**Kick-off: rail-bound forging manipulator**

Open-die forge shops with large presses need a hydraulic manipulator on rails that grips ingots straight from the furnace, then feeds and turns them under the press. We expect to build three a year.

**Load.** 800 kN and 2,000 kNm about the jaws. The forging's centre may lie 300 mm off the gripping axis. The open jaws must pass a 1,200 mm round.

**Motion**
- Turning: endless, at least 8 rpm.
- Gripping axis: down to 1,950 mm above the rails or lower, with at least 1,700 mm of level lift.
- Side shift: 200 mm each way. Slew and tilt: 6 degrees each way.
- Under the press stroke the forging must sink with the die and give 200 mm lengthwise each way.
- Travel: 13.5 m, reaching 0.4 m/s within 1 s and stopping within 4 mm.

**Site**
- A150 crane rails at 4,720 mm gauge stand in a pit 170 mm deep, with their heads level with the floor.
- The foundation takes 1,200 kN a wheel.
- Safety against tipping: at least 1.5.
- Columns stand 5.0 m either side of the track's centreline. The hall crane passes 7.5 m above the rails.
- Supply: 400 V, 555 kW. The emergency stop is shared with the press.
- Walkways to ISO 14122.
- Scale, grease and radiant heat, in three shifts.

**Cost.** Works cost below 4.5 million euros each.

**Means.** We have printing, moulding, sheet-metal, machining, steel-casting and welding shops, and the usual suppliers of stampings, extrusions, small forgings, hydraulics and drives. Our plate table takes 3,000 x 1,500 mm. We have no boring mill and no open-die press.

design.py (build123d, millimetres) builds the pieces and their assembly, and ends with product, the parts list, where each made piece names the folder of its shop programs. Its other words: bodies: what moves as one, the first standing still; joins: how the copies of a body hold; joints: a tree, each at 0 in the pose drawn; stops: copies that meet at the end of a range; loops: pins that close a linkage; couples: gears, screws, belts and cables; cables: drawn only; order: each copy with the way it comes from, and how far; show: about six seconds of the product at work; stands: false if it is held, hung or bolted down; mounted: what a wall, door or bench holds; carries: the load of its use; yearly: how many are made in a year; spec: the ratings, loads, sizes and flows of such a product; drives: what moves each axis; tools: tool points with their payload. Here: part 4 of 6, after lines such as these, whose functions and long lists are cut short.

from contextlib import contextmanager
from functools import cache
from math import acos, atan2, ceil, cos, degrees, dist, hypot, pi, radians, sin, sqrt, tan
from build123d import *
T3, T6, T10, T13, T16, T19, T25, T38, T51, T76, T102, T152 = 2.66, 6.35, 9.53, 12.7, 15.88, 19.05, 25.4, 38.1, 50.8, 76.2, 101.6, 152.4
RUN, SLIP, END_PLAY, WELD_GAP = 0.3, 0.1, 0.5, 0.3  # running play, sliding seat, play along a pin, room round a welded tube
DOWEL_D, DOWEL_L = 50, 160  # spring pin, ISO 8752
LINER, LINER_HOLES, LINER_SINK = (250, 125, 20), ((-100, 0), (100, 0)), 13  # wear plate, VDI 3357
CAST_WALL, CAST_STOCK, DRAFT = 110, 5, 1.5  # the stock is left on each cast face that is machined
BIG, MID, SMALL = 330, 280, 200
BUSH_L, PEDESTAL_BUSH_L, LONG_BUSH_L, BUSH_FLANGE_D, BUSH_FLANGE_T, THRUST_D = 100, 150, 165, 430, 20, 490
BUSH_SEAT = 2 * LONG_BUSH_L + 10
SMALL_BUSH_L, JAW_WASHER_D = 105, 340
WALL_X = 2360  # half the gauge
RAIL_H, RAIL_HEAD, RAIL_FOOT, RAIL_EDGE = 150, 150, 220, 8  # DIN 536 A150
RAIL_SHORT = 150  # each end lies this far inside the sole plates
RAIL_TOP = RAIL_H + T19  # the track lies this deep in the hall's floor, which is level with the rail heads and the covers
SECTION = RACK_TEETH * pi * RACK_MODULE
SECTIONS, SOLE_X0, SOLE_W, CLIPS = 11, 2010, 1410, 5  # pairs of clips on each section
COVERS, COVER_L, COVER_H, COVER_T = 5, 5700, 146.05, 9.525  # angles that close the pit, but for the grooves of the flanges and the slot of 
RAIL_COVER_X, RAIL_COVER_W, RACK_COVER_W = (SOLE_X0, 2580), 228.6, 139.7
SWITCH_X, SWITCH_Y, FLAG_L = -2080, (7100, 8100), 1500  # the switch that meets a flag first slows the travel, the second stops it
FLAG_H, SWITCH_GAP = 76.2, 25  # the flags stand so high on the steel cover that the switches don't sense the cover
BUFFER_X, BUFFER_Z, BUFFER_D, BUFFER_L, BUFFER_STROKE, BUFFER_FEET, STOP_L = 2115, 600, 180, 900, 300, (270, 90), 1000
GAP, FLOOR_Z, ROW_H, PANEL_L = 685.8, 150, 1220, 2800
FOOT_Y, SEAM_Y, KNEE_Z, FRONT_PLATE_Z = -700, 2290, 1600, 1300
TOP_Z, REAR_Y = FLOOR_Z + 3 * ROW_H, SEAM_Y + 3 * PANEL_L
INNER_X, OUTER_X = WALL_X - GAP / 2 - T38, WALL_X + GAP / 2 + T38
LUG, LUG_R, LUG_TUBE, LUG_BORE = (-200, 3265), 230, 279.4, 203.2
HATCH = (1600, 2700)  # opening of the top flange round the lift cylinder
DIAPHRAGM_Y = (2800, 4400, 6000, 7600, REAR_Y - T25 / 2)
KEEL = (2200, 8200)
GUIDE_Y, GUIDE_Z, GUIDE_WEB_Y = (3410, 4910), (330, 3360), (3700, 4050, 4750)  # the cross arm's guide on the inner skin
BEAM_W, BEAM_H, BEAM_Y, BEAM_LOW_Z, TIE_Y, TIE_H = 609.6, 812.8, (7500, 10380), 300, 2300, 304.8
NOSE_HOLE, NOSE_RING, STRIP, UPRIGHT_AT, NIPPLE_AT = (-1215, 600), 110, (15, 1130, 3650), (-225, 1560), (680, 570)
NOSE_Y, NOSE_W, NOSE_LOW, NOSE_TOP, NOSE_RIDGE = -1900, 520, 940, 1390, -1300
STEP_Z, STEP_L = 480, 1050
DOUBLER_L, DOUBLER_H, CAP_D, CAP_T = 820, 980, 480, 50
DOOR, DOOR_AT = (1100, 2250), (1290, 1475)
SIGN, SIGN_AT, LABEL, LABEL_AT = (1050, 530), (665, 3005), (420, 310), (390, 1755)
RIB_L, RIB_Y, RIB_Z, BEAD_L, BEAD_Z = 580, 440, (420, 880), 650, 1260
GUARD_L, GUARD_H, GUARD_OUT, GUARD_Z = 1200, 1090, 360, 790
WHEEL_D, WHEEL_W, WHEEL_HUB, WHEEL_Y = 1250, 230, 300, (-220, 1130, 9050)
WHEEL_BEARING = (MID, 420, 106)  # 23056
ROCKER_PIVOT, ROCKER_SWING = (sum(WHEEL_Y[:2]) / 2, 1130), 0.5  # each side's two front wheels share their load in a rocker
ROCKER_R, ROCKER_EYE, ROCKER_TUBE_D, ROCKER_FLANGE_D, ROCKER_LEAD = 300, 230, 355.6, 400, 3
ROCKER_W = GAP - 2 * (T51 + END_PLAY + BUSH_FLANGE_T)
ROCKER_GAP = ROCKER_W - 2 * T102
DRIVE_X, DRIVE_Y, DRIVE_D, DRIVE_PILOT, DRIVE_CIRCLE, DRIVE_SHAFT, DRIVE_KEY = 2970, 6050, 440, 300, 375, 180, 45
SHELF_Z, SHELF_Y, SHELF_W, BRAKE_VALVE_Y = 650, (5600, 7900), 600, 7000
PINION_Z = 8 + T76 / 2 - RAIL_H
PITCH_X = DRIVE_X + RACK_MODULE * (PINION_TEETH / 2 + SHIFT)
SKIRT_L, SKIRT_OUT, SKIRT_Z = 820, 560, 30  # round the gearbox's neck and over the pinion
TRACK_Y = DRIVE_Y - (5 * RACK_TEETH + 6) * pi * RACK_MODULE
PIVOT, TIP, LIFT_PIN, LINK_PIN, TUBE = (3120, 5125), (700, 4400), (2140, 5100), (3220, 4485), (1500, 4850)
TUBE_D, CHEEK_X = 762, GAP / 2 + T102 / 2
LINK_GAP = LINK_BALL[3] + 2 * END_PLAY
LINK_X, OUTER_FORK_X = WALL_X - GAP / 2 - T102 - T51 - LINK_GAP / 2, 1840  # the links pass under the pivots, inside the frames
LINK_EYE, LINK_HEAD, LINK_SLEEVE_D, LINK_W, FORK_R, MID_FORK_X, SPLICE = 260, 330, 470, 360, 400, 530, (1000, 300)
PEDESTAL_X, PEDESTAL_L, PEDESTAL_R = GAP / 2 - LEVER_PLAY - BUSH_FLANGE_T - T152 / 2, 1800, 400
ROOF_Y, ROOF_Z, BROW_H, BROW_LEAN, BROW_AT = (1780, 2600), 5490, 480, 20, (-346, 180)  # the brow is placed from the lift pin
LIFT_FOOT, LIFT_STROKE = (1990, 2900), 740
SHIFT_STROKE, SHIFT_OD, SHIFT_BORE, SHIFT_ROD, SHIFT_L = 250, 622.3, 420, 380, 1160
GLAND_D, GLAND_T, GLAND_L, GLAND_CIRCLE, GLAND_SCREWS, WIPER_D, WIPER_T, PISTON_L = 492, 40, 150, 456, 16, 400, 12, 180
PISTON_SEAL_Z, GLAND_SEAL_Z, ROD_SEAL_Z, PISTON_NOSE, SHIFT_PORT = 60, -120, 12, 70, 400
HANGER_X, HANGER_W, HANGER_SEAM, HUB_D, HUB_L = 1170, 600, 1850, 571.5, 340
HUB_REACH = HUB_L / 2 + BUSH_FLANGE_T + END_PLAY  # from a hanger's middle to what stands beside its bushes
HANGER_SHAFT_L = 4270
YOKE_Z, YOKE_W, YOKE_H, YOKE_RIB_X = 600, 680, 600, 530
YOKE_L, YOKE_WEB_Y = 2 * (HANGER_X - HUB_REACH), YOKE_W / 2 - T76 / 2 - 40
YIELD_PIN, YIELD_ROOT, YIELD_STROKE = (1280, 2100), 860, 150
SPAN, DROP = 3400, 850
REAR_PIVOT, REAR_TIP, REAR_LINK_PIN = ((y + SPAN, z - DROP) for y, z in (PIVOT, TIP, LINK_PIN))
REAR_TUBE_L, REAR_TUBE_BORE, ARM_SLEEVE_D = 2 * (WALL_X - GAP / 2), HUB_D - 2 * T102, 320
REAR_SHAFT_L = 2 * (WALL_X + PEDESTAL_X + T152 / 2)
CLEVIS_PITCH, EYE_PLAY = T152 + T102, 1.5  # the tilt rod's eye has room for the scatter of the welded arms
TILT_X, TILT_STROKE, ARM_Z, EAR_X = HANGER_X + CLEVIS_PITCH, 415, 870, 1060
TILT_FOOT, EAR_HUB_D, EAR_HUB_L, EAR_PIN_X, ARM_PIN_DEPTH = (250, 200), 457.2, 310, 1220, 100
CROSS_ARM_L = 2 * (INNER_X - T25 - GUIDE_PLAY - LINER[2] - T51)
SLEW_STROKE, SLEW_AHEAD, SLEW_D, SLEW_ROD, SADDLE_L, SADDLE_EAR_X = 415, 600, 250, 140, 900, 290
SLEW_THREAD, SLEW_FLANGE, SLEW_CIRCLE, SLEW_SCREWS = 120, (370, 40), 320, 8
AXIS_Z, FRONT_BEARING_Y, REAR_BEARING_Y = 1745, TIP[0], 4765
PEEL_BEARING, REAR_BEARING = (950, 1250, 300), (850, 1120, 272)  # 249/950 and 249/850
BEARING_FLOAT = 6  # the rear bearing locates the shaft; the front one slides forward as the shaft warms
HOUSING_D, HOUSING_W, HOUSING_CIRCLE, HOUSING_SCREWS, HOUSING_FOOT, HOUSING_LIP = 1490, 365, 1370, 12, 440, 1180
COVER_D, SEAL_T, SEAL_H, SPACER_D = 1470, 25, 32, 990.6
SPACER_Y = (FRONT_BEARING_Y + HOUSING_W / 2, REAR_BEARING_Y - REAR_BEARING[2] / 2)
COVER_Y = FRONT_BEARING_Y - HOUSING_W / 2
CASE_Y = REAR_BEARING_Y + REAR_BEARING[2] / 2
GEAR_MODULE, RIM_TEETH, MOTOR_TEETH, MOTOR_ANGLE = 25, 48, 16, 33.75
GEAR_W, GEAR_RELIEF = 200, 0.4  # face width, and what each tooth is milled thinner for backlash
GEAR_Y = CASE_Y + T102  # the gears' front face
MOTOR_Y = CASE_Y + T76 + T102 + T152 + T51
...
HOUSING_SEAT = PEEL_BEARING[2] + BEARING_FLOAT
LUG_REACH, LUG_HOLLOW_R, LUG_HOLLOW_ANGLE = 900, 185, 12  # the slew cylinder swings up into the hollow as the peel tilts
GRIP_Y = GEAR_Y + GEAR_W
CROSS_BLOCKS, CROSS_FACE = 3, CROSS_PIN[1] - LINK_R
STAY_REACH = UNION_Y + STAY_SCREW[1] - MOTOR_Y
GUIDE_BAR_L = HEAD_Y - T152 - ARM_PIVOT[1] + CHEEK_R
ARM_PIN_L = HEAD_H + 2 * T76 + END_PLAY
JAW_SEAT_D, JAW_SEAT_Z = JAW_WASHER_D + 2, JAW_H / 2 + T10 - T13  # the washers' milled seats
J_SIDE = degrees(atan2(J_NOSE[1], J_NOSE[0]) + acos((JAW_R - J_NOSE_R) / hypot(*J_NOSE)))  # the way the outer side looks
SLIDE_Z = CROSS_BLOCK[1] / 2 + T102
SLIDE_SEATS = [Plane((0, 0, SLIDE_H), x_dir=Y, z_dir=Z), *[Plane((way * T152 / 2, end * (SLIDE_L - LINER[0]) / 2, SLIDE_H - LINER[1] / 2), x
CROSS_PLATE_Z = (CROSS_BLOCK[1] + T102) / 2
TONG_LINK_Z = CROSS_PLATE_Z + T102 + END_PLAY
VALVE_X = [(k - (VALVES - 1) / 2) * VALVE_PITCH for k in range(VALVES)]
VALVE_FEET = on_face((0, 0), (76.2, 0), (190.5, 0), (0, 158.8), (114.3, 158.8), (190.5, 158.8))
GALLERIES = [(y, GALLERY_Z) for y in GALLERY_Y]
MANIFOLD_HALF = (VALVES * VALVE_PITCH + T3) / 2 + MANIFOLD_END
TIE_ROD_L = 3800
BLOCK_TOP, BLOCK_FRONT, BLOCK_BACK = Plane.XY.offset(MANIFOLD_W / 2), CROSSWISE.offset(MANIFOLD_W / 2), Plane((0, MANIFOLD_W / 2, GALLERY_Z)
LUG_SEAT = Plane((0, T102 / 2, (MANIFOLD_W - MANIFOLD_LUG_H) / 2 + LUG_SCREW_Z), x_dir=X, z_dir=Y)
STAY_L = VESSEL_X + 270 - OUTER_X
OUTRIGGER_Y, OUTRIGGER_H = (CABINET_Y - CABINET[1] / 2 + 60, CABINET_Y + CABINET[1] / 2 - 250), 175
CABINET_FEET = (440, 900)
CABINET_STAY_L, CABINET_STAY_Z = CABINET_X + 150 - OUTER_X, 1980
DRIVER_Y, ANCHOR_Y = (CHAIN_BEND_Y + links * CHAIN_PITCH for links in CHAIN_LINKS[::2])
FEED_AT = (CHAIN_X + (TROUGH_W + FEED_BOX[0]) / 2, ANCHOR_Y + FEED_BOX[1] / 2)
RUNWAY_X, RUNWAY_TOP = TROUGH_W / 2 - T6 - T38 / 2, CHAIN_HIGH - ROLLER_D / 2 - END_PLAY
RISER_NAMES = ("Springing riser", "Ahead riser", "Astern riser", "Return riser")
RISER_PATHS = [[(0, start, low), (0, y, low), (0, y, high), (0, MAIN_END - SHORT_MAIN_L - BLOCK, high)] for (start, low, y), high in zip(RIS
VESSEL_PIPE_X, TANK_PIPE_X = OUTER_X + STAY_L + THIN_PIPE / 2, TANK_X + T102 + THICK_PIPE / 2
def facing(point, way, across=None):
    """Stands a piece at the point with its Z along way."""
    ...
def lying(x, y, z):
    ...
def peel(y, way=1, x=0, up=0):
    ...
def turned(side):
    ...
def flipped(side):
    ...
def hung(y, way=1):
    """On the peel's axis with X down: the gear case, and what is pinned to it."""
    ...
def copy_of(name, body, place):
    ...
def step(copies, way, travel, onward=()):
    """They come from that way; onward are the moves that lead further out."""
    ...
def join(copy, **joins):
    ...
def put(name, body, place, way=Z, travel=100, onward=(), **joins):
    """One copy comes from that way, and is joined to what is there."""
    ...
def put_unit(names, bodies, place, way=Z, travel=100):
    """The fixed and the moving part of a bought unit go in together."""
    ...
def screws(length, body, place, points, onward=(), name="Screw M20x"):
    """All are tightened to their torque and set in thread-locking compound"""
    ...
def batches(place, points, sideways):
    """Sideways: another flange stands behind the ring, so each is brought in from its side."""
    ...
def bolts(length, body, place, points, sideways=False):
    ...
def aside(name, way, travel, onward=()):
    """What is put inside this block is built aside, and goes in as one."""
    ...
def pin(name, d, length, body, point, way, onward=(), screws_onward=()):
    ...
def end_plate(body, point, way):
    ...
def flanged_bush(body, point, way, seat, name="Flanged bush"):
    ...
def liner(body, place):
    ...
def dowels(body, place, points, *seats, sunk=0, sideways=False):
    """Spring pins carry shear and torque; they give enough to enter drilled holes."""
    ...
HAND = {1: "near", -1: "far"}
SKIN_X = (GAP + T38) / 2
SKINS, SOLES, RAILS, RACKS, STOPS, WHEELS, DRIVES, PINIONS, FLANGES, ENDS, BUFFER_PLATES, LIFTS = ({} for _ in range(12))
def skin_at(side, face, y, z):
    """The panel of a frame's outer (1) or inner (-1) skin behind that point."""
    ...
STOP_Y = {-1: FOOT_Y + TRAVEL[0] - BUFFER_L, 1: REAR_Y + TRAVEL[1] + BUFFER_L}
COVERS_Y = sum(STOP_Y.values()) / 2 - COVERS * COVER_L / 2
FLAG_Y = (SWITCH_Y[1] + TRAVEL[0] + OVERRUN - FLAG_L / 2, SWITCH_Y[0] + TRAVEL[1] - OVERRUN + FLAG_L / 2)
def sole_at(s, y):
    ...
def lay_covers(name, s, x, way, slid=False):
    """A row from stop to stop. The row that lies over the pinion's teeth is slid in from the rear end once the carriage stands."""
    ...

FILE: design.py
def lay_track():
    """The sole plates lie in the foundation's grout; their anchors are left out"""
    for s in SIDES:
        soles = SOLES[s] = []
        for k in range(SECTIONS):
            y = TRACK_Y + k * SECTION
            soles.append(put("Sole plate", "track", Pos(s * (SOLE_X0 + SOLE_W / 2), y + SECTION / 2, -RAIL_H - T19 / 2), weld=soles[-1:]))
            RACKS[s, k] = put("Rack", "track", Pos(s * PITCH_X, y, T76 / 2 - RAIL_H) * flipped(s), weld=soles[-1])
        RAILS[s] = put("Rail", "track", Pos(s * WALL_X, TRACK_Y + RAIL_SHORT, 0), Z, 200)
        clips = []
        for y in (TRACK_Y + (k + 0.5) * SECTION / CLIPS for k in range(SECTIONS * CLIPS)):
            beside_stop = any(-70 < way * (y - face) < STOP_L + 70 for way, face in STOP_Y.items())
            for way in (s,) if beside_stop else SIDES:
                clips.append(copy_of("Rail clip", "track", Pos(s * WALL_X + way * RAIL_FOOT / 2, y, -RAIL_H) * turned(way)))
                join(clips[-1], weld=sole_at(s, y), clamp=RAILS[s])
        step(clips, Z, 200)
        for way, y in STOP_Y.items():
            put("End stop", "track", Pos(s * BUFFER_X, y, 0) * turned(way), weld=sole_at(s, y + way * STOP_L / 2))
            place = facing((s * BUFFER_X, y, BUFFER_Z), Y * -way)
            STOPS[s, way] = put("Buffer", "track", place, Y * -way, 70)
            screws(70, "track", place * Pos(0, 0, 30), grid(*BUFFER_FEET))
        inner, outer = lay_covers("Rail cover", s, RAIL_COVER_X[0], s), lay_covers("Rack cover", s, SOLE_X0 + SOLE_W, -s)
        for y in FLAG_Y if s < 0 else ():
            put("Switch flag", "track", lying(SWITCH_X, y, COVER_H - RAIL_H + FLAG_H / 2), weld=inner[int((y - COVERS_Y) // COVER_L)])
        if s > 0:
            for y in (TROUGH_Y + (k + 0.5) * TROUGH_L for k in range(TROUGHS)):
                trough = put("Chain trough", "track", Pos(CHAIN_X, y, -RAIL_TOP), X, weld=outer[int((y - COVERS_Y) // COVER_L)])
            put("Feed box", "track", Pos(*FEED_AT, -RAIL_TOP), X, weld=trough)
            beside = lambda y: outer[int((y - COVERS_Y) // COVER_L)] if y < COVERS_Y + COVERS * COVER_L else sole_at(s, y)
            stands = [put("Runway stand", "track", Pos(CHAIN_X, y, -RAIL_TOP), X, weld=beside(y)) for y in (STAND_Y + k * STAND_PITCH for k in range(STANDS))]
            for x in both(RUNWAY_X):
                put("Runway bar", "track", Pos(CHAIN_X + x, ANCHOR_Y, RUNWAY_TOP - T51 / 2), weld=stands)


def weld_skin(s, face):
    """Twelve panels, and the bosses that carry the rocker, the rear axle and the lift cylinder's foot."""
    x, out, foot = s * (WALL_X + face * SKIN_X), X * (s * face), "Foot panel" if face > 0 else "Inner foot panel"
    for column in range(4):
        for row in range(3):
            name = (foot, "Waist panel", "Head panel")[row] if column == 0 else "Tail panel" if (column, row) == (3, 0) else "Wall panel"
            place = Pos(x, 0, 0) if column == 0 else Pos(x, SEAM_Y + (column - 0.5) * PANEL_L, FLOOR_Z + (row + 0.5) * ROW_H)
            beside = [SKINS[key] for key in ((s, face, column - 1, row), (s, face, column, row - 1)) if key in SKINS]
            SKINS[s, face, column, row] = put(name, "carriage", place, out, 60, weld=beside)
    for name, (y, z) in (("Rocker boss", ROCKER_PIVOT), ("Axle boss", (WHEEL_Y[2], AXLE_Z)), ("Axle boss", LIFT_FOOT)):
        put(name, "carriage", facing((s * (WALL_X + face * GAP / 2), y, z), out), -out, 50, weld=skin_at(s, face, y, z))


def weld_side_frame(s):
    x, out = s * WALL_X, X * s
    inner = lambda y, z: skin_at(s, -1, y, z)
    weld_skin(s, -1)
    middle = [put("Keel plate", "carriage", lying(x, sum(KEEL) / 2, FLOOR_Z + T25 / 2), out, weld=[inner(y, 200) for y in (3000, 6000)])]
    for name, y in [*[("Guide web", y) for y in GUIDE_WEB_Y], *[("Diaphragm", y) for y in DIAPHRAGM_Y]]:
        ENDS[s] = put(name, "carriage", Pos(x, y, (FLOOR_Z + T25 + TOP_Z - T51) / 2), out, weld=[inner(y, z) for z in (500, 2000, 3500)])
    half = (REAR_Y - HATCH[1]) / 2
    FLANGES[s] = [put("Top flange", "carriage", lying(x, HATCH[1] + (k + 0.5) * half, TOP_Z - T51 / 2), out, weld=[inner(y, 3700) for y in ys]) for k, ys in enumerate(((3000, 6000), (7000, 9000)))]
    front = put("Front plate", "carriage", Pos(x, 0, 0), out, weld=[inner(0, 2000), inner(0, 3000)])
    FLANGES[s].append(put("Front flange", "carriage", lying(x, (HATCH[0] + T16) / 2, TOP_Z - T51 / 2), out, weld=[inner(0, 3700), front]))
    eye_tube = put("Lifting tube", "carriage", facing((x, *LUG), X), out, weld=inner(*LUG))
    BUFFER_PLATES[s] = put("Buffer plate", "carriage", Pos(s * (WALL_X - GAP / 2 + (GAP + T38 - NOSE_W) / 2), FOOT_Y + T51 / 2, (FLOOR_Z + FRONT_PLATE_Z) / 2), -Y, weld=inner(0, 500))
    for y, turn, struck in ((FOOT_Y + T51, 0, BUFFER_PLATES[s]), (REAR_Y - T25, 180, ENDS[s])):
        put("Buffer rib", "carriage", Pos(s * (WALL_X - GAP / 2), y, BUFFER_Z) * flipped(s) * Rot(turn, 0, 0), -Z, 100, weld=[inner(y, BUFFER_Z), struck])
    guides, y = [], sum(GUIDE_Y) / 2
    for z in (GUIDE_Z[0] + part * (GUIDE_Z[1] - GUIDE_Z[0]) for part in (0.25, 0.75)):
        guides.append(put("Guide plate", "carriage", Pos(s * (INNER_X - T25 / 2), y, z), -out, weld=[inner(y, z - 500), inner(y, z + 500), *guides]))
    for y in SWITCH_Y if s < 0 else ():
        put("Limit switch", "carriage", facing((SWITCH_X, y, FLOOR_Z), -Z, X), -Z, weld=middle[0])
    with aside(f"{HAND[s]} outer skin", out, 400):
        weld_skin(s, 1)
    outer = lambda y, z: skin_at(s, 1, y, z)
    join(middle[0], weld=[outer(3000, 200), outer(6000, 200)])
    join(ENDS[s], weld=[outer(REAR_Y - 1, z) for z in (500, 2000, 3500)])
    join(front, weld=[outer(0, 2000), outer(0, 3000)])
    join(eye_tube, weld=outer(*LUG))
    for flange, ys in zip(FLANGES[s], ((3000, 6000), (7000, 9000), (500,))):
        join(flange, weld=[outer(y, 3700) for y in ys])

    lugs = [put("Front pedestal", "carriage", Pos(x - s * PEDESTAL_X, *PIVOT), weld=FLANGES[s][0])]
    web = put("Pedestal web", "carriage", Pos(x, PIVOT[0], TOP_Z + PEDESTAL_WEB_H / 2), out, weld=[lugs[0], FLANGES[s][0]])
    lugs.append(put("Front pedestal", "carriage", Pos(x + s * PEDESTAL_X, *PIVOT), out, weld=[FLANGES[s][0], web]))
    for way in SIDES:
        put("Rear pedestal", "carriage", Pos(x + way * PEDESTAL_X, *REAR_PIVOT), weld=FLANGES[s][:2])

    with aside(f"{HAND[s]} nose", -Y, 300):
        nose_x = s * (OUTER_X - NOSE_W / 2)
        roof = put("Nose roof", "carriage", Pos(nose_x, 0, 0))
        cheeks = [put(name, "carriage", Pos(nose_x + s * way * (NOSE_W - T13) / 2, 0, 0), out * way, weld=roof) for name, way in (("Nose side", 1), ("Inner nose side", -1))]
        put("Step bar", "carriage", lying(s * (OUTER_X + T25 / 2), (NOSE_Y + FOOT_Y) / 2, STEP_Z), out, weld=cheeks[0])
        slope = atan2(NOSE_TOP - T13 / 2 - NOSE_FOLD[0][1][1], NOSE_RIDGE + 2 - NOSE_FOLD[0][1][0])
        put("Lifting ring", "carriage", Pos(nose_x, *NOSE_FOLD[0][2]) * Rot(degrees(slope), 0, 0) * Pos(0, -NOSE_RING, T13 / 2), weld=roof)
        put("Rail sweeper", "carriage", Pos(x, NOSE_Y - T25 / 2, 0), -Y, weld=roof)
    join(roof, weld=front)
    join(cheeks[0], weld=outer(0, 500))

    doubler = put("Axle doubler", "carriage", Pos(s * (OUTER_X + T25 / 2), 0, 0), out, weld=outer(0, 500))
    SKINS[s, "doubler"] = put("Wall doubler", "carriage", Pos(s * (OUTER_X + T6 / 2), *DOOR_AT), out, weld=[outer(1000, 500), outer(1000, 2000)])
    put("Sign plate", "carriage", Pos(s * (OUTER_X + T6 / 2), *SIGN_AT), out, weld=outer(*SIGN_AT))
    if s > 0:
        put("Rating plate", "carriage", Pos(OUTER_X + T6 / 2, *LABEL_AT), out, weld=outer(*LABEL_AT))
    for z in RIB_Z:
        put("Wall rib", "carriage", lying(s * (OUTER_X + T25 / 2), RIB_Y, z), out, weld=outer(RIB_Y, z))
    put("Wall rib", "carriage", Pos(s * (OUTER_X + T25 / 2), *UPRIGHT_AT), out, weld=outer(*UPRIGHT_AT))
    put("Wall bead", "carriage", lying(s * (OUTER_X + T13 / 2), FOOT_Y + BEAD_L / 2, BEAD_Z), out, weld=outer(0, BEAD_Z))
    put("Stop button", "carriage", facing((s * OUTER_X, *BUTTON_AT), out), out, weld=outer(*BUTTON_AT))
    SKINS[s, "strip"] = put("Joint strip", "carriage", Pos(s * (OUTER_X + T10 / 2), STRIP[0], sum(STRIP[1:]) / 2), out, weld=[outer(0, 2000), outer(0, 3000)])
    put("Grease point", "carriage", facing((s * OUTER_X, *NIPPLE_AT), out), out, weld=outer(*NIPPLE_AT))
    guard = put("Wheel guard", "carriage", Pos(s * OUTER_X, WHEEL_Y[2], GUARD_Z) * flipped(s), out, weld=outer(WHEEL_Y[2], GUARD_Z))
    put("Guard lid", "carriage", Pos(s * (OUTER_X + (GUARD_OUT + T6 / 2) / 2), WHEEL_Y[2], GUARD_Z + (GUARD_H + T6) / 2), weld=guard)
    shelf = SKINS[s, "shelf"] = put("Drive shelf", "carriage", Pos(0, 0, SHELF_Z - T51 / 2) * flipped(s), out, weld=outer(DRIVE_Y, SHELF_Z))
    for y in (DRIVE_Y + 350, SHELF_Y[1] - 150):
        put("Shelf gusset", "carriage", Pos(s * OUTER_X, y, SHELF_Z - T51) * turned(s), out, weld=[shelf, outer(y, 400)])
    for lug, way in zip(lugs, (-1, 1)):
        flanged_bush("carriage", (x + s * way * (PEDESTAL_X + T152 / 2), *PIVOT), out * way, lug, "Pedestal bush")


def fit_wheel(s, k, holder, axle, length):
    x, y, body = s * WALL_X, WHEEL_Y[k - 1], f"{HAND[s]} wheel {k}"
    with aside(body, -Z, WHEEL_D):
        WHEELS[s, k] = put("Guide wheel" if s > 0 else "Wheel", body, facing((x, y, AXLE_Z), X))
        for way in SIDES:
            place = facing((x + way * (WHEEL_HUB - WHEEL_BEARING[2]) / 2, y, AXLE_Z), X)
            rings = put_unit(("Wheel bearing inner", "Wheel bearing outer"), (holder, body), place, X * way, WHEEL_BEARING[2] + 10)
            join(rings[1], press=WHEELS[s, k])
    pin(axle, MID, length, holder, (x - s * length / 2, y, AXLE_Z), X * -s)


def fit_rocker(s):
    """It is welded and given its wheels aside, and goes up between the skins."""
    body, out = f"{HAND[s]} rocker", X * s
    at = lambda reach, point=ROCKER_PIVOT: (s * (WALL_X + reach), *point)
    with aside(body, -Z, ROCKER_PIVOT[1] + ROCKER_R):
        tie = put("Rocker tube", body, facing(at(0), X))
        cheeks = {face: put("Rocker cheek", body, Pos(at(face * (ROCKER_GAP + T102) / 2)), out * face, weld=tie) for face in SIDES}
        for face, cheek in cheeks.items():
            for axle in ROCKER_AXLES:
                put("Rocker nose", body, facing(at(face * ROCKER_GAP / 2, axle), out * -face), out * -face, 50, weld=cheek)
        for face, cheek in cheeks.items():
            flanged_bush(body, at(face * ROCKER_W / 2), out * face, cheek, "Rocker bush")
        for k in (1, 2):
            fit_wheel(s, k, body, "Rocker axle", ROCKER_W)
    pin("Rocker pin", MID, GAP, "carriage", at(-GAP / 2), -out)


def fit_running_gear(s):
    out = X * s
    fit_rocker(s)
    fit_wheel(s, 3, "carriage", "Axle", GAP)
    cap = facing((s * (OUTER_X + T25), WHEEL_Y[0], AXLE_Z), out)
    put("Axle cap", "carriage", cap, out)
    screws(45, "carriage", cap * Pos(0, 0, 21), ring(CAP_D - 90, 4, start=45))
    drive, body = Pos(s * DRIVE_X, DRIVE_Y, SHELF_Z) * turned(s), f"{HAND[s]} pinion"
    DRIVES[s] = put_unit(("Travel drive", "Travel output"), ("carriage", body), drive, Z, 850)
    screws(80, "carriage", drive * facing((0, 0, -T51), -Z, X), DRIVE_HOLES)
    put("Drive steady", "carriage", Pos(0, 0, FLOOR_Z + T51 / 2) * flipped(s), -Z, 360, weld=skin_at(s, 1, DRIVE_Y, 200))  # lined up by the drive itself
    put("Drive skirt", "carriage", Pos(s * OUTER_X, DRIVE_Y, SKIRT_Z + SKIRT_H / 2) * flipped(s), out, SKIRT_OUT + 50, weld=[skin_at(s, 1, DRIVE_Y, 200), SKINS[s, "shelf"]])
    PINIONS[s] = put("Travel pinion", body, drive * Pos(0, 0, PINION_Z - SHELF_Z), -Z, press=DRIVES[s][1])
    valve = Pos(s * DRIVE_X, BRAKE_VALVE_Y, SHELF_Z)
    put("Brake valve", "carriage", valve)
    screws(55, "carriage", valve * Pos(0, 0, T25), grid(*BRAKE_VALVE_FEET))


def along(x, foot, head):
    """Stands a cylinder on its foot eye, pointing at its rod eye."""
    return facing((x, *foot), Vector(0, *less(head, foot)).normalized(), X)


BEAMS = {}


def build_carriage():
    for s in SIDES:
        with aside(f"{HAND[s]} frame", Z, 300):
            weld_side_frame(s)
            fit_running_gear(s)
    walls = lambda y, z: [skin_at(s, -1, y, z) for s in SIDES]
    put("Front tie", "carriage", facing((0, TIE_Y, FLOOR_Z + TIE_H / 2), X), Z, TOP_Z, weld=walls(TIE_Y, 300))
    for y in BEAM_Y:
        BEAMS[y, "low"] = put("Cross beam", "carriage", facing((0, y, BEAM_LOW_Z + BEAM_H / 2), X), Z, TOP_Z, weld=walls(y, 700))
    for x in PUMP_X:
        put("Pump floor", "carriage", Pos(x, sum(BEAM_Y) / 2, BEAM_LOW_Z + BEAM_H + T25 / 2), weld=[BEAMS[y, "low"] for y in BEAM_Y])
    for y in BEAM_Y:
        BEAMS[y, "high"] = put("Cross beam", "carriage", facing((0, y, TOP_Z - BEAM_H / 2), X), Z, BEAM_H + 50, weld=walls(y, 3400))
    for s in SIDES:
        place = along(s * WALL_X, LIFT_FOOT, LIFT_PIN)
        LIFTS[s] = put_unit(("Lift barrel", "Lift rod"), (f"{HAND[s]} lift barrel", f"{HAND[s]} lift rod"), place, Z, 1300)
        pin("Axle", MID, GAP, "carriage", (s * (WALL_X - GAP / 2), *LIFT_FOOT), X * -s, [Z * 3000])

def build_rear_lever():
    body, toward_tip = "rear lever", Vector(0, *F_TIP).normalized()
    with aside("rear lever", Z, 900):
        hub = put("Rear tube", body, facing((0, *REAR_PIVOT), X))
        for s in SIDES:
            for k in range(3):
                x = s * (HANGER_X + (k - 0.5) * CLEVIS_PITCH)
                arm = put("Rear arm", body, Pos(x, *REAR_PIVOT), toward_tip, 400, weld=hub)
                put("Arm sleeve", body, facing((x, *REAR_TIP), X), X * s, 120, weld=arm)
            for way in (-1, 1):
                put("Rear link arm", body, Pos(s * (LINK_X + way * (LINK_GAP + T102) / 2), *REAR_PIVOT), X * s, 400, weld=hub)
        for s in SIDES:
            put("Tube bush", body, facing((s * (REAR_TUBE_L / 2 - BUSH_SEAT + LONG_BUSH_L / 2), *REAR_PIVOT), X), X * s, BUSH_SEAT + 10, press=hub)
            flanged_bush(body, (s * REAR_TUBE_L / 2, *REAR_PIVOT), X * s, hub, "Long bush")
    put("Rear shaft", "carriage", facing((0, *REAR_PIVOT), X, Y), X, REAR_SHAFT_L + 50)
    for s in SIDES:
        end_plate("carriage", (s * (REAR_SHAFT_L + END_PLAY) / 2, *REAR_PIVOT), X * s)


def link_pin(s, body, point, screws_onward=()):
    pin("Link pin", MID, 2 * T102 + LINK_GAP, body, (s * (LINK_X - LINK_GAP / 2 - T102), *point), X * -s, screws_onward=screws_onward)


def hang_link(s):
    """It is pinned to the rear lever, and propped until the front lever comes down over its other eye."""
    link = f"{HAND[s]} link"
    with aside(link, -Y, 900):
        place = Pos(s * LINK_X, *LINK_PIN) * Rot(-degrees(atan2(DROP, SPAN)), 0, 0)
        halves = [put("Link half", link, place)]
        halves.append(put("Link half", link, place * Pos(0, LINK_L, 0) * Rot(180, 0, 0), Y, 500, weld=halves))
        for way in SIDES:
            put("Splice plate", link, place * Pos(way * (T152 + T51) / 2, LINK_HALF, 0), X * way, weld=halves)
        for half, holder, point in zip(halves, ("front lever", "rear lever"), (LINK_PIN, REAR_LINK_PIN)):
            eye = facing((s * LINK_X, *point), X)
            seat = put("Link sleeve", link, eye, X * s, 170, weld=half)
            join(put_unit(("Link ball", "Link race"), (holder, link), eye, X * s, 170)[1], press=seat)
    link_pin(s, "rear lever", REAR_LINK_PIN)


PEEL = {}


def build_peel():
    """Threaded onto the hollow shaft from its rear end. Collars and bearings go on warm, each over the last short way only."""
    w, off = PEEL_BEARING[2], lambda y: GEAR_Y - y + 250
    spindle = put("Hollow shaft", "spindle", peel(FLANGE_Y, -1))
    y = COVER_Y + BEARING_FLOAT + w / 2
    put("Front collar", "spindle", peel(y - (w + T38) / 2, -1), Y, off(y - w), press=spindle)
    with aside("front cover", Y, off(COVER_Y - T76)):
        cover = put("Bearing cover", "peel", peel(COVER_Y, -1))
        put("Front seal", "peel", peel(COVER_Y - SEAL_T / 2), Y, press=cover)
    with aside("front housing", Y, off(COVER_Y)):
        front = put("Bearing housing", "peel", peel(FRONT_BEARING_Y))
        put("King pin", "peel", facing((0, FRONT_BEARING_Y, KING_Z), Z), -Z, weld=front)
        inner, _ = put_unit(("Peel bearing inner", "Peel bearing outer"), ("spindle", "peel"), peel(y), -Y, HOUSING_SEAT + 20)
    join(inner, press=spindle)
    put("Front collar", "spindle", peel(y + (w + T38) / 2), Y, off(y), press=spindle)
    bolts(160, "peel", peel(COVER_Y - T76, -1), HOUSING_HOLES, True)
    dowels("peel", peel(COVER_Y - T76, -1), CASE_DOWELS, cover, front, sideways=True)
    with aside("spacer", Y, off(SPACER_Y[0])):
        spacer = put("Spacer tube", "peel", peel(sum(SPACER_Y) / 2))
        hoop = put("Spacer ring", "peel", peel(REAR_TIP[0] - LUG_REACH - T76 / 2), Y, 1500, weld=spacer)
        flanges = [put("Spacer flange", "peel", on(y, way), Y * -way, weld=spacer) for on, y, way in zip((peel, hung), SPACER_Y, SIDES)]
        put("Saddle lug", "peel", Pos(0, REAR_TIP[0], ARM_Z), -Z, 300, weld=[spacer, hoop, flanges[1]])
    with aside("rear housing", Y, off(SPACER_Y[1])):
        rear = put("Rear housing", "peel", hung(REAR_BEARING_Y))
        inner, _ = put_unit(("Rear bearing inner", "Rear bearing outer"), ("spindle", "peel"), peel(REAR_BEARING_Y), Y, REAR_BEARING[2] + 20)
    join(inner, press=spindle)
    for on, y, way, flange, housing in zip((peel, hung), SPACER_Y, SIDES, flanges, (front, rear)):
        bolts(180, "peel", peel(y + way * T102, way), HOUSING_HOLES, True)
        dowels("peel", on(y + way * T76, way), CASE_DOWELS, flange, housing, sunk=T25, sideways=True)
    put("Bearing collar", "spindle", peel(CASE_Y + T102 / 2), Y, 250)
    put("Distance ring", "spindle", peel(GEAR_Y + RIM_RECESS / 2), Y)
    with aside("gear case", Y, 200):
        plate = put("Case plate", "peel", hung(CASE_Y))
        layer = put("Case ring", "peel", hung(CASE_Y + T76), Y, weld=plate)
        frame = put("Case frame", "peel", hung(CASE_Y + T76 + T102), Y, weld=layer)
        put("Lip seal", "peel", peel(CASE_Y + T76 - SEAL_T / 2), Y, 300, press=plate)
    screws(160, "peel", hung(CASE_Y + T76), [p for p in HOUSING_HOLES if p not in CASE_HOLES], [Y * 250], "Bolt M36x")
    dowels("peel", hung(CASE_Y + T76), CASE_DOWELS, plate, rear, sunk=T102 + T152)
    PEEL["rim"] = put("Gear rim", "spindle", peel(GEAR_Y + GEAR_W / 2), Y, 300)
    dowels("spindle", peel(GEAR_Y + RIM_FLOOR + DOWEL_L / 2), RIM_DOWELS, PEEL["rim"], spindle, sunk=T102)
    with aside("motor plate", Y, 300):
        plate = put("Motor plate", "peel", hung(MOTOR_Y - T51))
        put("Case seal", "peel", peel(MOTOR_Y - SEAL_T / 2, -1), Y, press=plate)
        step([copy_of("Port plug", "peel", hung(MOTOR_Y) * Pos(*at)) for at in CASE_PLUGS], Y, 50)
        for k, (s, (x, up)) in enumerate(zip(SIDES, MOTORS), 1):
            place, body = peel(MOTOR_Y, 1, x, up) * Rot(0, 0, -s * MOTOR_ANGLE), f"rotation pinion {k}"
            PEEL["motor", k] = put_unit(("Rotation motor", "Rotation rotor"), ("peel", body), place, Y, 300)
            screws(80, "peel", place * Pos(0, 0, 40), ring(MOTOR_CIRCLE, MOTOR_SCREWS), [Y * MOTOR_L])
            PEEL["pinion", k] = put("Rotation pinion", body, place * Pos(0, 0, GEAR_Y + GEAR_W / 2 - MOTOR_Y), -Y, GEAR_W + 20, press=PEEL["motor", k][1])
    bolts(440, "peel", hung(MOTOR_Y), CASE_HOLES)
    bolts(360, "peel", hung(MOTOR_Y), CASE_TIES)
    dowels("peel", hung(MOTOR_Y), CASE_DOWELS, plate, frame)
    PEEL["grip"] = put_unit(("Grip barrel", "Grip rod"), ("spindle", "crosshead"), peel(GRIP_Y), Y, 7900)
    bolts(320, "spindle", peel(UNION_Y), RIM_HOLES)
    put_unit(("Union rotor", "Union housing"), ("spindle", "peel"), peel(UNION_Y), Y)
    screws(70, "spindle", peel(UNION_Y + 40), ring(UNION_D + 70, 4, start=45))
    put("Union stay", "peel", peel(MOTOR_Y), Y, weld=plate)
    screws(50, "peel", peel(MOTOR_Y + STAY_REACH + T13), [(-STAY_SCREW[0], 0)])
    crown = Pos(0, FRONT_BEARING_Y, AXIS_Z + HOUSING_D / 2)
    distributor = put("Grease distributor", "peel", crown, weld=front)
    for s in SIDES:
        for z in GREASE_PIPE_Z:
            put("Housing pipe", "peel", crown * Pos(0, 0, z) * flipped(s), X * s, weld=distributor)


def plan(s, point, z=0):
    """A plan point of the tongs, on that side and that high over the peel's axis."""
    return s * point[0], point[1], AXIS_Z + z


def bolt_head():
    with aside("head", -Y, 1900):
        neck = PEEL["head"] = put("Head neck", "spindle", peel(FLANGE_Y))
        wall = put("Head wall", "spindle", Pos(0, HEAD_Y - T152 / 2, AXIS_Z), -Y, weld=neck)
        cheeks, bar_at = {}, (T152 / 2 + LINER[2] + END_PLAY + T76 / 2, HEAD_Y - T152 - GUIDE_BAR_L / 2)
        for level in SIDES:
            for s in SIDES:
                beside = [cheeks[1, level]] if s < 0 else []
                cheek = cheeks[s, level] = put("Head cheek", "spindle", Pos(0, 0, AXIS_Z + level * (HEAD_H - T152) / 2) * flipped(s), -Y, weld=[wall, *beside])
                put("Cheek boss", "spindle", Pos(plan(s, ARM_PIVOT, level * (HEAD_H + T76) / 2)), Z * level, weld=cheek)
                put("Guide bar", "spindle", lying(*plan(s, bar_at, level * (HEAD_H / 2 - T152 - T102 / 2))), -Y, GUIDE_BAR_L + 20, weld=[cheek, wall])
        for s in SIDES:
            put("Head post", "spindle", Pos(s * (HEAD_W - T152) / 2, HEAD_Y - T152 - HEAD_POST / 2, AXIS_Z), X * s, 200, weld=[wall, cheeks[s, 1], cheeks[s, -1]])
    place = peel(FLANGE_Y + FLANGE_T)
    for (point,), onward in batches(place, FLANGE_HOLES, True):
        put("Flange bolt", "spindle", place * Pos(*point), Y, FLANGE_BOLT_L + 10, onward)


def fit_yoke():
    y = FRONT_BEARING_Y
    with aside("yoke", -Z, KING_L + 30):
        plates = [put("Yoke plate", "yoke", Pos(0, y, YOKE_Z - (YOKE_H - T102) / 2))]
        webs = [put("Yoke web", "yoke", Pos(0, y + way * YOKE_WEB_Y, YOKE_Z), weld=plates) for way in SIDES]
        ribs = [put("Yoke rib", "yoke", Pos(s * YOKE_RIB_X, y, YOKE_Z), Z, YOKE_H, weld=plates + webs) for s in SIDES]
        plates.append(put("Yoke plate", "yoke", Pos(0, y, YOKE_Z + (YOKE_H - T102) / 2), weld=webs + ribs))
        for s in SIDES:
            put("Yoke end", "yoke", Pos(s * (YOKE_L - T102) / 2, y, YOKE_Z), X * s, weld=plates + webs)
        for level, plate, name in zip(SIDES, plates[::-1], ("Thrust bush", "Flanged bush")):
            flanged_bush("yoke", (0, y, YOKE_Z + level * YOKE_H / 2), Z * level, plate, name)
    under = facing((0, y, KING_Z - KING_L), -Z)
    put("King plate", "peel", under, -Z, 50)
    bolts(160, "peel", under * Pos(0, 0, T76), KING_HOLES)


def fit_hangers():
    """With the shaft and the yoke they make one closed frame: each yoke pin holds its hanger both ways, so both share the side force."""
    y = TIP[0]
    for s in SIDES:
        body, x, out = f"{HAND[s]} hanger", s * HANGER_X, X * s
        with aside(body, out, 600):
            halves = [put("Upper hanger", body, Pos(x, *TIP))]
            halves.append(put("Lower hanger", body, Pos(x, y, YOKE_Z), -Z, weld=halves))
            for way in SIDES:
                put("Splice plate", body, Pos(x + way * (T152 + T51) / 2, y, HANGER_SEAM) * Rot(90, 0, 0), X * way, weld=halves)
                put("Yield lug", body, Pos(x + way * (T152 + T51) / 2, *YIELD_PIN), X * way, weld=halves)
            for half, z in zip(halves, (TIP[1], YOKE_Z)):
                hub = put("Hanger hub", body, facing((x, y, z), X), out, HUB_L, weld=half)
                for way in SIDES:
                    flanged_bush(body, (x + way * HUB_L / 2, y, z), X * way, hub)
        put("Yoke pin", "yoke", facing((s * (HANGER_X + HUB_REACH), y, YOKE_Z), X * s, Z), X * s, YOKE_PIN_L + 60)
        for level in SIDES:
            screws(180, "yoke", facing((s * YOKE_RIB_X, y, YOKE_Z + level * YOKE_H / 2), Z * level), [(0, 0)], [X * s * 300, Y * 600] if level > 0 else (), "Bolt M36x")


def fit_cross_arm():
    y, z = centre = REAR_TIP[0], ARM_Z
    put_unit(("Saddle ball", "Saddle race"), ("saddle", "peel"), facing((0, *centre), X), X, 330)
    for s in SIDES:
        face = facing((s * T152 / 2, *centre), X * s)
        put("Race keeper", "peel", face, X * s, 160)
        screws(55, "peel", face * Pos(0, 0, T25), KEEPER_HOLES, [X * s * 600])
    with aside("saddle", -X, SADDLE_L):
        saddle = put("Saddle", "saddle", facing((0, *centre), X))
        put("Saddle ear", "saddle", Pos(-SADDLE_EAR_X, *centre), -X, 300, weld=saddle)
        for s in SIDES:
            flanged_bush("saddle", (s * SADDLE_L / 2, *centre), X * s, saddle)
    put("Saddle nut", "saddle", facing((SADDLE_SEAT, *centre), X), X, 300)
    PEEL["slew"] = put_unit(("Slew barrel", "Slew rod"), ("saddle", "cross arm"), facing((0, y - SLEW_AHEAD, z), X), -X, 1800)
    screws(80, "saddle", facing((-SADDLE_EAR_X - T152 / 2 - SLEW_FLANGE[1], y - SLEW_AHEAD, z), -X), SLEW_HOLES)
    arm = put("Cross arm", "cross arm", facing((0, *centre), X), X, 2400)
    for s in SIDES:
        out = X * s
        with aside(f"{HAND[s]} arm ear", out, 900):
            hub = put("Ear hub", "cross arm", facing((s * (EAR_PIN_X - EAR_HUB_PIN), *centre), out))
            put("Arm ear", "cross arm", Pos(s * EAR_X, *centre), -out, 150, weld=hub)
        put("Slew nut", "cross arm", facing((s * (EAR_X + T102 / 2), y - SLEW_AHEAD, z), out), out, SLEW_THREAD + 30)
        PEEL["tilt", s] = put_unit(("Tilt barrel", "Tilt rod"), ("cross arm", f"{HAND[s]} tilt rod"), Pos(s * TILT_X, *centre) * turned(-1), out, 600)
        for x, seat in ((EAR_PIN_X, hub), (TILT_X, PEEL["tilt", s][0])):
            for way in SIDES:
                dowels("cross arm", facing((s * x, y + way * (BIG / 2 - ARM_PIN_DEPTH + DOWEL_L), z), Y * way), [(0, 0)], arm, seat, sunk=T25)
        shoe = facing((s * CROSS_ARM_L / 2, *centre), out)
        put("Guide shoe", "cross arm", shoe, out, 70)
        screws(90, "cross arm", shoe * Pos(0, 0, T51), SHOE_HOLES, name="Bolt M20x")
        for u in SHOE_LINERS:
            liner("cross arm", shoe * Pos(u, 0, T51) * Rot(0, 0, 90))


SENSOR_AT = (MID_FORK_X + T102 / 2, TIP[0], TIP[1] + FORK_R - 40)


def build_front_lever():
    body, at = "front lever", lambda x: Pos(x, *PIVOT)
    torque = put("Torque tube", body, facing((0, *TUBE), X))
    forks = [put("Middle fork", body, at(s * MID_FORK_X), X * s, 1500, weld=torque) for s in SIDES]
    PEEL["shift"] = put("Shift barrel", body, facing((0, *TIP), X, Z), X, SHIFT_L + 50, weld=forks)
    for _, x in SHIFT_PORTS:
        put("Port boss", body, Pos(x, *TIP), Z, 50, weld=PEEL["shift"])
    put("Shift sensor", body, facing(SENSOR_AT, X), X, weld=forks[0])
    outer = {}
    for s in SIDES:
        out, x = X * s, s * WALL_X
        put("Link arm", body, at(s * (LINK_X - (LINK_GAP + T102) / 2)), out, 300, weld=torque)
        outer[s] = put("Outer fork", body, at(s * OUTER_FORK_X), out, 200, weld=torque)
        inner = put("Inner cheek", body, at(x - s * CHEEK_X), out, weld=torque)
        put("Axle boss", body, facing((x - s * GAP / 2, *LIFT_PIN), -out), out, weld=inner)
        put("Link boss", body, facing((s * (LINK_X + (LINK_GAP + T51) / 2), *LINK_PIN), X), Y, 600, weld=inner)
        roof = put("Lever roof", body, Pos(x, sum(ROOF_Y) / 2, ROOF_Z - T76 / 2), out, weld=inner)
        brow = put("Lever brow", body, Pos(x, *LIFT_PIN) * Rot(BROW_LEAN, 0, 0) * Pos(0, *BROW_AT), out, weld=inner)
        with aside(f"{HAND[s]} outer cheek", out, 300):
            cheek = put("Outer cheek", body, at(x + s * CHEEK_X))
            put("Axle boss", body, facing((x + s * GAP / 2, *LIFT_PIN), out), -out, weld=cheek)
        join(cheek, weld=[roof, brow])
    for s in SIDES:
        out, end = X * s, facing((s * SHIFT_L / 2, *TIP), X * s, Z)
        flanged_bush(body, (s * (OUTER_FORK_X - T102 / 2), *TIP), -out, outer[s])
        with aside(f"{HAND[s]} piston", out, SHIFT_L / 2 + 20, [Y * -800]):  # it comes out the same way for new seals
            place = facing((0, *TIP), out)
            PEEL["piston", s] = put("Shift piston", "hanger shaft", place)
            put("Piston seal", "hanger shaft", place * Pos(0, 0, PISTON_SEAL_Z), -out)
            with aside(f"{HAND[s]} gland", out, SHIFT_ROD_L - SHIFT_L / 2 + GLAND_L + 20):
                PEEL["gland", s] = put("Shift gland", body, end)
                put("Piston seal", body, end * Pos(0, 0, GLAND_SEAL_Z), -out)
                put("Rod seal", body, end * Pos(0, 0, ROD_SEAL_Z), out)
                put("Wiper", body, end * Pos(0, 0, GLAND_T - WIPER_T / 2), out, 30, press=PEEL["gland", s])
        screws(70, body, end * Pos(0, 0, GLAND_T), GLAND_HOLES, [out * 400, Y * -800], "Screw M16x")


def hang_peel():
    with aside("peel", -Y, 8000):
        build_peel()
        bolt_head()
        fit_yoke()
        fit_hangers()
        fit_cross_arm()
    with aside("front lever", Z.rotate(Axis.X, BROW_LEAN), 500, [Z * 5200]):
        build_front_lever()
    places = [facing((s * (HANGER_X + HUB_REACH + T102 / 2), *TIP), X) for s in SIDES]
    collars = [put("Shaft collar", "hanger shaft", place, -Y, 700) for place in places]
    put("Hanger shaft", "hanger shaft", facing((0, *TIP), X), X, HANGER_SHAFT_L, clamp=collars)
    for place in places:
        screws(130, "hanger shaft", place * Location(COLLAR_SEAT), COLLAR_SCREWS, [Z * 2000])
    for s in SIDES:
        out, hand = X * s, HAND[s]
        pin("Pivot pin", BIG, GAP + 2 * T102, "front lever", (s * (WALL_X + GAP / 2 + T102), *PIVOT), out)
        pin("Lift pin", MID, GAP + 2 * T102, "front lever", (s * (WALL_X + GAP / 2 + T102), *LIFT_PIN), out)
        link_pin(s, "front lever", LINK_PIN)
        place = along(s * HANGER_X, YIELD_PIN, REAR_TIP)
        with aside(f"{hand} yield cylinder", Z, 700, [Y * 1000, Z * 3500]):
            bodies = (f"{hand} yield barrel", f"{hand} yield rod")
            PEEL["yield", s] = put_unit(("Yield barrel", "Yield rod"), bodies, place)
            for way in SIDES:
                put("Yield accumulator", bodies[0], cushion(place, way), X * way, weld=PEEL["yield", s][0])
            for part, body, holder, point in zip(PEEL["yield", s], bodies, (f"{hand} hanger", "rear lever"), (YIELD_PIN, REAR_TIP)):
                join(put_unit(("Eye ball", "Eye race"), (holder, body), facing((s * HANGER_X, *point), X), out, 150)[1], press=part)
        pin("Yield pin", SMALL, T152 + 2 * T51, f"{hand} hanger", (s * (HANGER_X + T152 / 2 + T51), *YIELD_PIN), out, screws_onward=[out * 250, Y * -4000])
        pin("Tip pin", SMALL, 2 * CLEVIS_PITCH + T102, "rear lever", (s * (HANGER_X - T152 / 2 - T102), *REAR_TIP), -out, screws_onward=[Z * 3000])


def fit_tongs():
    with aside("crosshead", -Y, 1300):
        blocks = []
        for k in range(CROSS_BLOCKS):
            blocks.append(put("Crosshead block", "crosshead", Pos(0, CROSS_FACE + (k + 0.5) * T152, AXIS_Z), Y, weld=blocks[-1:]))
        plates = {level: put("Crosshead plate", "crosshead", Pos(0, CROSS_PIN[1], AXIS_Z + level * CROSS_PLATE_Z), Z * level, weld=blocks) for level in SIDES}
        for level, plate in plates.items():
            slide = Pos(0, CROSS_PIN[1] + LINK_R - SLIDE_L / 2, AXIS_Z + level * SLIDE_Z) * flipped(level)
            put("Crosshead slide", "crosshead", slide, Z * level, weld=plate)
            for seat in SLIDE_SEATS:
                liner("crosshead", slide * Location(seat))
        for s in SIDES:
            body = f"{HAND[s]} tong link"
            for level in SIDES:
                put("Tong bush", "crosshead", Pos(plan(s, CROSS_PIN, level * CROSS_PLATE_Z)), Z * level, 120, press=plates[level])
            with aside(body, X * s, 700):
                spacer = put("Link spacer", body, Pos(plan(s, TAIL_PIN)))
                links = [put("Tong link", body, Pos(plan(s, CROSS_PIN, level * TONG_LINK_Z)) * flipped(s), Z * level, weld=spacer) for level in SIDES]
                for level, link in zip(SIDES, links):
                    put("Tong bush", body, Pos(plan(s, TAIL_PIN, level * TONG_LINK_Z)), Z * level, 120, press=link)
            pin("Crosshead pin", MID, 2 * TONG_LINK_Z + T102, body, plan(s, CROSS_PIN, TONG_LINK_Z + T102 / 2), Z)
    put("Rod nut", "crosshead", peel(CROSS_FACE, -1), -Y, 700)
    for s in SIDES:
        body, jaw_body_name = f"{HAND[s]} arm", f"{HAND[s]} jaw"
        with aside(body, X * s, 1000, [-Y * 3000]):
            arm = put("Tong arm", body, Pos(plan(s, ARM_PIVOT)) * flipped(s))
            for level in SIDES:
                flanged_bush(body, plan(s, ARM_PIVOT, level * ARM_BOSS_Z), Z * level, arm, "Long bush")
            with aside(jaw_body_name, -Y, 800):
                place, (run, high) = Pos(plan(s, JAW_PIN)) * flipped(s), JAW_RING_AT
                PEEL["jaw", s] = put("Jaw", jaw_body_name, place)
                for level in SIDES:
                    side = Rot(0, 0, J_SIDE) * Pos(JAW_R - high * tan(radians(DRAFT)), -run, level * high) * Rot(0, 90 - level * DRAFT, 90)
                    put("Lifting ring", jaw_body_name, place * side, X * s, weld=PEEL["jaw", s])
                    put("Jaw washer", jaw_body_name, Pos(plan(s, JAW_PIN, level * (JAW_SEAT_Z + T13 / 2))), Z * level, weld=PEEL["jaw", s])
                for level in SIDES:
                    put("Small bush", jaw_body_name, Pos(plan(s, JAW_PIN, level * (JAW_H / 2 + T10 - SMALL_BUSH_L / 2))), Z * level, 120, press=PEEL["jaw", s])
            for level in SIDES:
                pin("Jaw pin", SMALL, ARM_WIDE - JAW_H / 2 + CAST_WALL, body, plan(s, JAW_PIN, level * ARM_WIDE), Z * level)
        put("Arm pin", "spindle", facing(plan(s, ARM_PIVOT), Z), Z, ARM_PIN_L + 50)
        for level in SIDES:
            end_plate("spindle", plan(s, ARM_PIVOT, level * ARM_PIN_L / 2), Z * level)
        pin("Tail pin", MID, 2 * ARM_NARROW + 300, body, plan(s, TAIL_PIN, ARM_NARROW), Z)


TANK, IO_Y = {}, BEAM_Y[0] + (BEAM_W + IO_BOX[1]) / 2


def tank_port(s, k, z):
    return s * ((k + 0.5) * TANK_X / 2 + TANK_PORT[0]), REAR_Y + T10 + TANK_L / 2 + TANK_PORT[1], z


def fit_manifold():
    """Four rods draw the ground blocks together, with a seal plate and two O-rings in each joint."""
    body, beam, middle = "carriage", BEAMS[BEAM_Y[0], "high"], Vector(0, BEAM_Y[0], TOP_Z + MANIFOLD_W / 2)
    end, blocks = MANIFOLD_HALF - MANIFOLD_END / 2, [Pos(middle + X * x) for x in VALVE_X]
    lugs = [Pos(s * end, BEAM_Y[0] + way * (MANIFOLD_W + T102) / 2, TOP_Z + MANIFOLD_LUG_H / 2) * turned(way) for s in SIDES for way in SIDES]
    for lug in lugs:
        put("Manifold lug", body, lug, weld=beam)
    put("Manifold end", body, Pos(middle - X * end), Z, 200)
    for k, x in enumerate([*VALVE_X, VALVE_X[-1] + VALVE_PITCH]):
        joint = middle + X * (x - VALVE_PITCH / 2)
        put("Seal plate", body, Pos(joint), X, 20)
        step([copy_of("Gallery seal", body, facing(joint + (0, y, z), X)) for y, z in GALLERIES], X, 20)
        put(*(("Manifold block", body, blocks[k]) if k < VALVES else ("Manifold end", body, Pos(middle + X * end))), X)
    step([copy_of("Tie rod", body, facing(middle + (TIE_ROD_L / 2, y, z), X)) for y, z in TIE_RODS], X, TIE_ROD_L)
    for s in SIDES:
        step([copy_of("Tie nut", body, facing(middle + (s * MANIFOLD_HALF, y, z), X * s)) for y, z in TIE_RODS], X * s, 40)
    for lug in lugs:
        screws(130, body, lug * Location(LUG_SEAT), [(0, 0)])
    for k, block in enumerate(blocks):
        if k not in PUMP_STATIONS:
            put("Blind flange", body, block * Location(BLOCK_BACK), Y, 50)
            screws(45, body, block * Location(BLOCK_BACK.offset(PORT_FLANGE[2])), grid(*PORT_BOLTS), name="Screw M12x")
    step([copy_of("Servo valve", body, block * Location(BLOCK_TOP)) for block in blocks], Z, 100)
    screws(180, body, Pos(middle) * Location(BLOCK_TOP.offset(150)), [(x + u, v) for x in VALVE_X for u, v in VALVE_FEET])
    put("IO box", body, Pos(0, IO_Y, IO_Z), Y, 100, [Z * 2000], weld=beam)

def fit_power_pack():
    body, middle = "carriage", REAR_Y + T10 + TANK_L / 2
    for s in SIDES:
        for face in SIDES:
            TANK["bracket", s, face] = put("Tail bracket", body, Pos(s * (WALL_X + face * SKIN_X), REAR_Y, TANK_Z), Y, weld=[skin_at(s, face, REAR_Y - 1, z) for z in (1200, 1800)])
    columns = [(s, k) for s in SIDES for k in (0, 1)]
    sheet = lambda s, k, z: Pos(s * (k + 0.5) * TANK_X / 2, middle, z) * flipped(s)
    with aside("tank", Y, 3000):
        floor, walls, z = {}, {}, TANK_Z + T10 + TANK_H / 2
        for s, k in columns:
            beside = [floor[s, 0]] if k else [floor[1, 0]] if s < 0 else []
            floor[s, k] = put("Tank floor", body, sheet(s, k, TANK_Z + T10 / 2), weld=beside)
        for s, k in columns:
            for way in SIDES:
                walls[s, k, way] = put("Tank wall", body, Pos(s * (k + 0.5) * TANK_PANEL, middle + way * (TANK_L + T10) / 2, z) * Rot(0, 0, 90), Y * way, weld=floor[s, k])
        for s in SIDES:
            for way in SIDES:
                walls[s, "side", way] = put("Tank wall", body, Pos(s * (TANK_X - T10 / 2), middle + way * TANK_PANEL / 2, z), X * s, weld=floor[s, 1])
        for s, k in columns[:2] + columns[3:]:
            for way in SIDES:
                put("Tank baffle", body, Pos(s * k * TANK_PANEL, middle + way * TANK_PANEL / 2, z), Z, TANK_H + 20, weld=[floor[s, 0], walls[s, 0, way]])
        for s, k in columns:
            under = [walls[s, k, way] for way in SIDES] + [walls[s, "side", way] for way in SIDES if k]
            with aside(f"{HAND[s]} lid {k + 1}", Z, TANK_H):
                lid = TANK["lid", s, k] = put("Tank lid", body, sheet(s, k, TANK_TOP - T10 / 2))
                put("Manhole cover", body, sheet(s, k, TANK_TOP) * Pos(*MANHOLE_AT) * flipped(s), weld=lid)
                if k == 0:
                    put("Return pipe", body, Pos(tank_port(s, k, TANK_TOP)), -Z, weld=lid)
            join(lid, weld=under)
        for s in SIDES:
            for y in (-TANK_L / 2 + T51, 0, TANK_L / 2 - T51):
                rib = put("Tank rib", body, Pos(s * (TANK_X + T102 / 2), middle + y, z), X * s, weld=walls[s, "side", 1 if y > 0 else -1])
                TANK.setdefault(("ribs", s), []).append(rib)
                TANK.setdefault(s, []).append(put("Beam bracket", body, Pos(s * (TANK_X + T102), middle + y, TANK_TOP) * turned(s), X * s, weld=rib))
            put("Tank neck", body, Pos(tank_port(s, 0, TANK_TOP)), weld=TANK["lid", s, 0])
            put("Breather", body, Pos(tank_port(s, 1, TANK_TOP)), Z, 800, weld=TANK["lid", s, 1])
        put("Oil cooler", body, Pos(0, middle + 300, TANK_TOP), weld=[TANK["lid", s, 0] for s in SIDES])
    for s in SIDES:
        join(floor[s, 1], weld=[TANK["bracket", s, face] for face in SIDES])
    for s, k in columns:
        put("Tank neck", body, facing(tank_port(s, k, TANK_Z), -Z), -Z, weld=floor[s, k])
    TANK["walls"], ribs = walls, TANK["ribs", 1][:2]
    put("Flushing pump", body, facing((TANK_X + T102, *FLUSH_PUMP_AT), X), X, weld=ribs)
    put("Tank pipe", body, lying(TANK_PIPE_X, FLUSH_PUMP_AT[0], TANK_PIPE_Z), X, weld=ribs)
    put("Level gauge", body, facing((TANK_X, *GAUGE_AT), X), X, weld=walls[1, "side", -1])
    arms = [put("Outrigger", body, Pos(0, y, 0), -Z, 30, [Y * 1500], weld=[TANK["bracket", 1, face] for face in SIDES]) for y in OUTRIGGER_Y]
    stand = Pos(CABINET_X, CABINET_Y, CABINET_Z)
    put("Cabinet floor", body, stand * Pos(0, 0, -T25 / 2), weld=arms)
    put("Cabinet stay", body, facing((OUTER_X + CABINET_STAY_L / 2, CABINET_Y - CABINET[1] / 2 - T76 / 2, CABINET_STAY_Z), X), X, weld=TANK["bracket", 1, 1])
    put("Cabinet", body, stand, X, 700)
    screws(55, body, stand * facing((0, 0, -T25), -Z, X), grid(*CABINET_FEET))
    put("Energy chain", body, Pos(CHAIN_X, 0, 0), Y, 6000, weld=arms[1])
    for x in PUMP_X:
        place = Pos(x, PUMP_Y, BEAM_LOW_Z + BEAM_H + T25)
        put("Pump set", body, place, Z, 3000)
        screws(50, body, place * Pos(0, 0, T25), grid(*PUMP_FEET))
    for s in SIDES:
        shelf = put("Vessel shelf", body, Pos(0, 0, VESSEL_Z - T25 / 2) * flipped(s), X * s, weld=skin_at(s, 1, VESSEL_Y[0], VESSEL_Z))
        for y in (VESSEL_Y[0] - 240, VESSEL_Y[1] + 240):
            put("Shelf gusset", body, Pos(s * OUTER_X, y, VESSEL_Z - T25) * turned(s), X * s, weld=[shelf, skin_at(s, 1, y, 1700)])
        for y in VESSEL_Y:
            put("Accumulator", body, Pos(s * VESSEL_X, y, VESSEL_Z), X * s, 600)
            screws(55, body, facing((s * VESSEL_X, y, VESSEL_Z - T25), -Z, X), grid(240, 240))
        strap = put("Vessel strap", body, Pos(s * OUTER_X, sum(VESSEL_Y) / 2, VESSEL_STRAP_Z) * flipped(s), X * s, 600, weld=skin_at(s, 1, VESSEL_Y[0], VESSEL_STRAP_Z))
        y, z = VESSEL_Y[0], VESSEL_PIPE[0][1]
        stay = put("Pipe stay", body, facing((s * (OUTER_X + STAY_L / 2), y - 280, z), X), X * s, weld=skin_at(s, 1, y, z))
        put("Vessel pipe", body, Pos(s * VESSEL_PIPE_X, 0, 0), X * s, weld=[stay, strap, shelf])


PORT_BLOCKS = {}


def lay_pipe(s, name, place, ends, clamps):
    """A pipe between two port blocks on the outer wall; ends and clamps are (y, z) and the way the pipe runs there. Pipes that meet share a block."""
    out, on_wall = X * s, lambda y, z, way: facing((s * OUTER_X, y, z), X * s, way)
    blocks = []
    for y, z, way in ends:
        y, z = y + way.Y * BLOCK / 2, z + way.Z * BLOCK / 2
        if (s, y, z) not in PORT_BLOCKS:
            PORT_BLOCKS[s, y, z] = put("Port block", "carriage", on_wall(y, z, way), out, 150, weld=skin_at(s, 1, y, z))
        blocks.append(PORT_BLOCKS[s, y, z])
    put(name, "carriage", Pos(s * (OUTER_X + PIPE_OUT), 0, 0) * place, out, 150, weld=blocks)
    for clamp, y, z, way in clamps:
        put(clamp, "carriage", on_wall(y, z, way), out, 150, weld=skin_at(s, 1, y, z))


def fit_pipework(s):
    """The long mains feed the lift. The short ones are its springing, travel ahead, travel astern and the shock valves' return."""
    for name, heights, length in (("Long main", LONG_MAINS, LONG_MAIN_L), ("Short main", SHORT_MAINS, SHORT_MAIN_L)):
        for z in heights:
            clamps = [("Thick clamp", y, z, Y) for y in (MAIN_CLAMP_Y if s > 0 else MAIN_CLAMP_Y[1:])]
            lay_pipe(s, name, lying(0, MAIN_END - length / 2, z), [(MAIN_END, z, Y), (MAIN_END - length, z, -Y)], clamps)
    for k in range(4) if s > 0 else (0, 3):  # only the near wall has gauge lines for the travel
        start, low, y = RISERS[k]
        clamps = [("Thin clamp", LOW_CLAMP_Y, low, Y), *[("Thin clamp", y, z, Z) for z in RISER_CLAMP_Z]]
        lay_pipe(s, RISER_NAMES[k], Pos(), [(start, low, -Y), (*RISER_PATHS[k][-1][1:], Y)], clamps)
    for y, z in COPPER if s > 0 else ():
        lay_pipe(s, "Elbow pipe", Pos(0, y, z), [(y, z + COPPER_H, Z), (y + COPPER_L, z, Y)], [("Thick clamp", y, 2000, Z)])
    for name, places, length in (("Long drop", LONG_DROPS, LONG_DROP_L), ("Short drop", SHORT_DROPS, SHORT_DROP_L)):
        for y in places:
            lay_pipe(s, name, Pos(0, y, DROP_TOP - length / 2), [(y, DROP_TOP, Z), (y, DROP_TOP - length, -Z)], [("Thin clamp", y, DROP_CLAMP_Z, Z)])
    for (y, z), base, seat in zip(VALVE_BLOCK_AT, (T6, 0), (SKINS[s, "doubler"], skin_at(s, 1, *VALVE_BLOCK_AT[1]))):
        put("Valve block", "carriage", Pos(s * (OUTER_X + base + VALVE_BLOCK[0] / 2), y, z) * turned(s), X * s, weld=seat)
    for y, z in TEST_POINTS if s > 0 else ():
        put("Port block", "carriage", facing((OUTER_X, y, z), X), X, weld=skin_at(s, 1, y, z))


def cap(name, end, way, tube):
    put(name, "carriage", facing(Vector(end) + way * (T6 / 2), way), way, 10, weld=tube)


def post(x, y, floor, way, seat):
    """It is welded to the edge of that floor."""
    return put("Post", "carriage", facing((x, y, floor + POST_TOP - POST_H / 2), Z, -way), way, weld=seat)


def rails(name, length, middle, along, inward, posts, capped=SIDES, corner=False):
    """The top rail lies on the posts and the knee rail against their inner side; middle is on the posts' line, at the floor. At a corner each butts against its like."""
    pair = []
    for centre, way in ((Vector(middle) + Z * RAIL_Z[0] + (inward - along * int(corner)) * KNEE_IN, inward), (Vector(middle) + Z * RAIL_Z[1], Z)):
        pair.append(put(name, "carriage", facing(centre, along, Z), *((-along, 2 * NOTCH, [way * 50]) if corner else (way, 50)), weld=posts))
        for end in capped:
            cap("Rail cap", centre + along * (end * length / 2), along * end, pair[-1])
    return pair


def rail_frame(name, length, foot, inward, seat):
    """Two posts that stand on a plate, with their rails."""
    along = Z.cross(inward)
    posts = [put("Frame post", "carriage", facing(Vector(foot) + along * (end * (length - POST) / 2) + Z * (FRAME_POST_H / 2), Z, inward), weld=seat) for end in SIDES]
    rails(name, length, foot, along, inward, posts)


BUTTON_POSTS = (2, 3)  # on the side deck beside the lever's cheek, and on the rear deck beside the filters
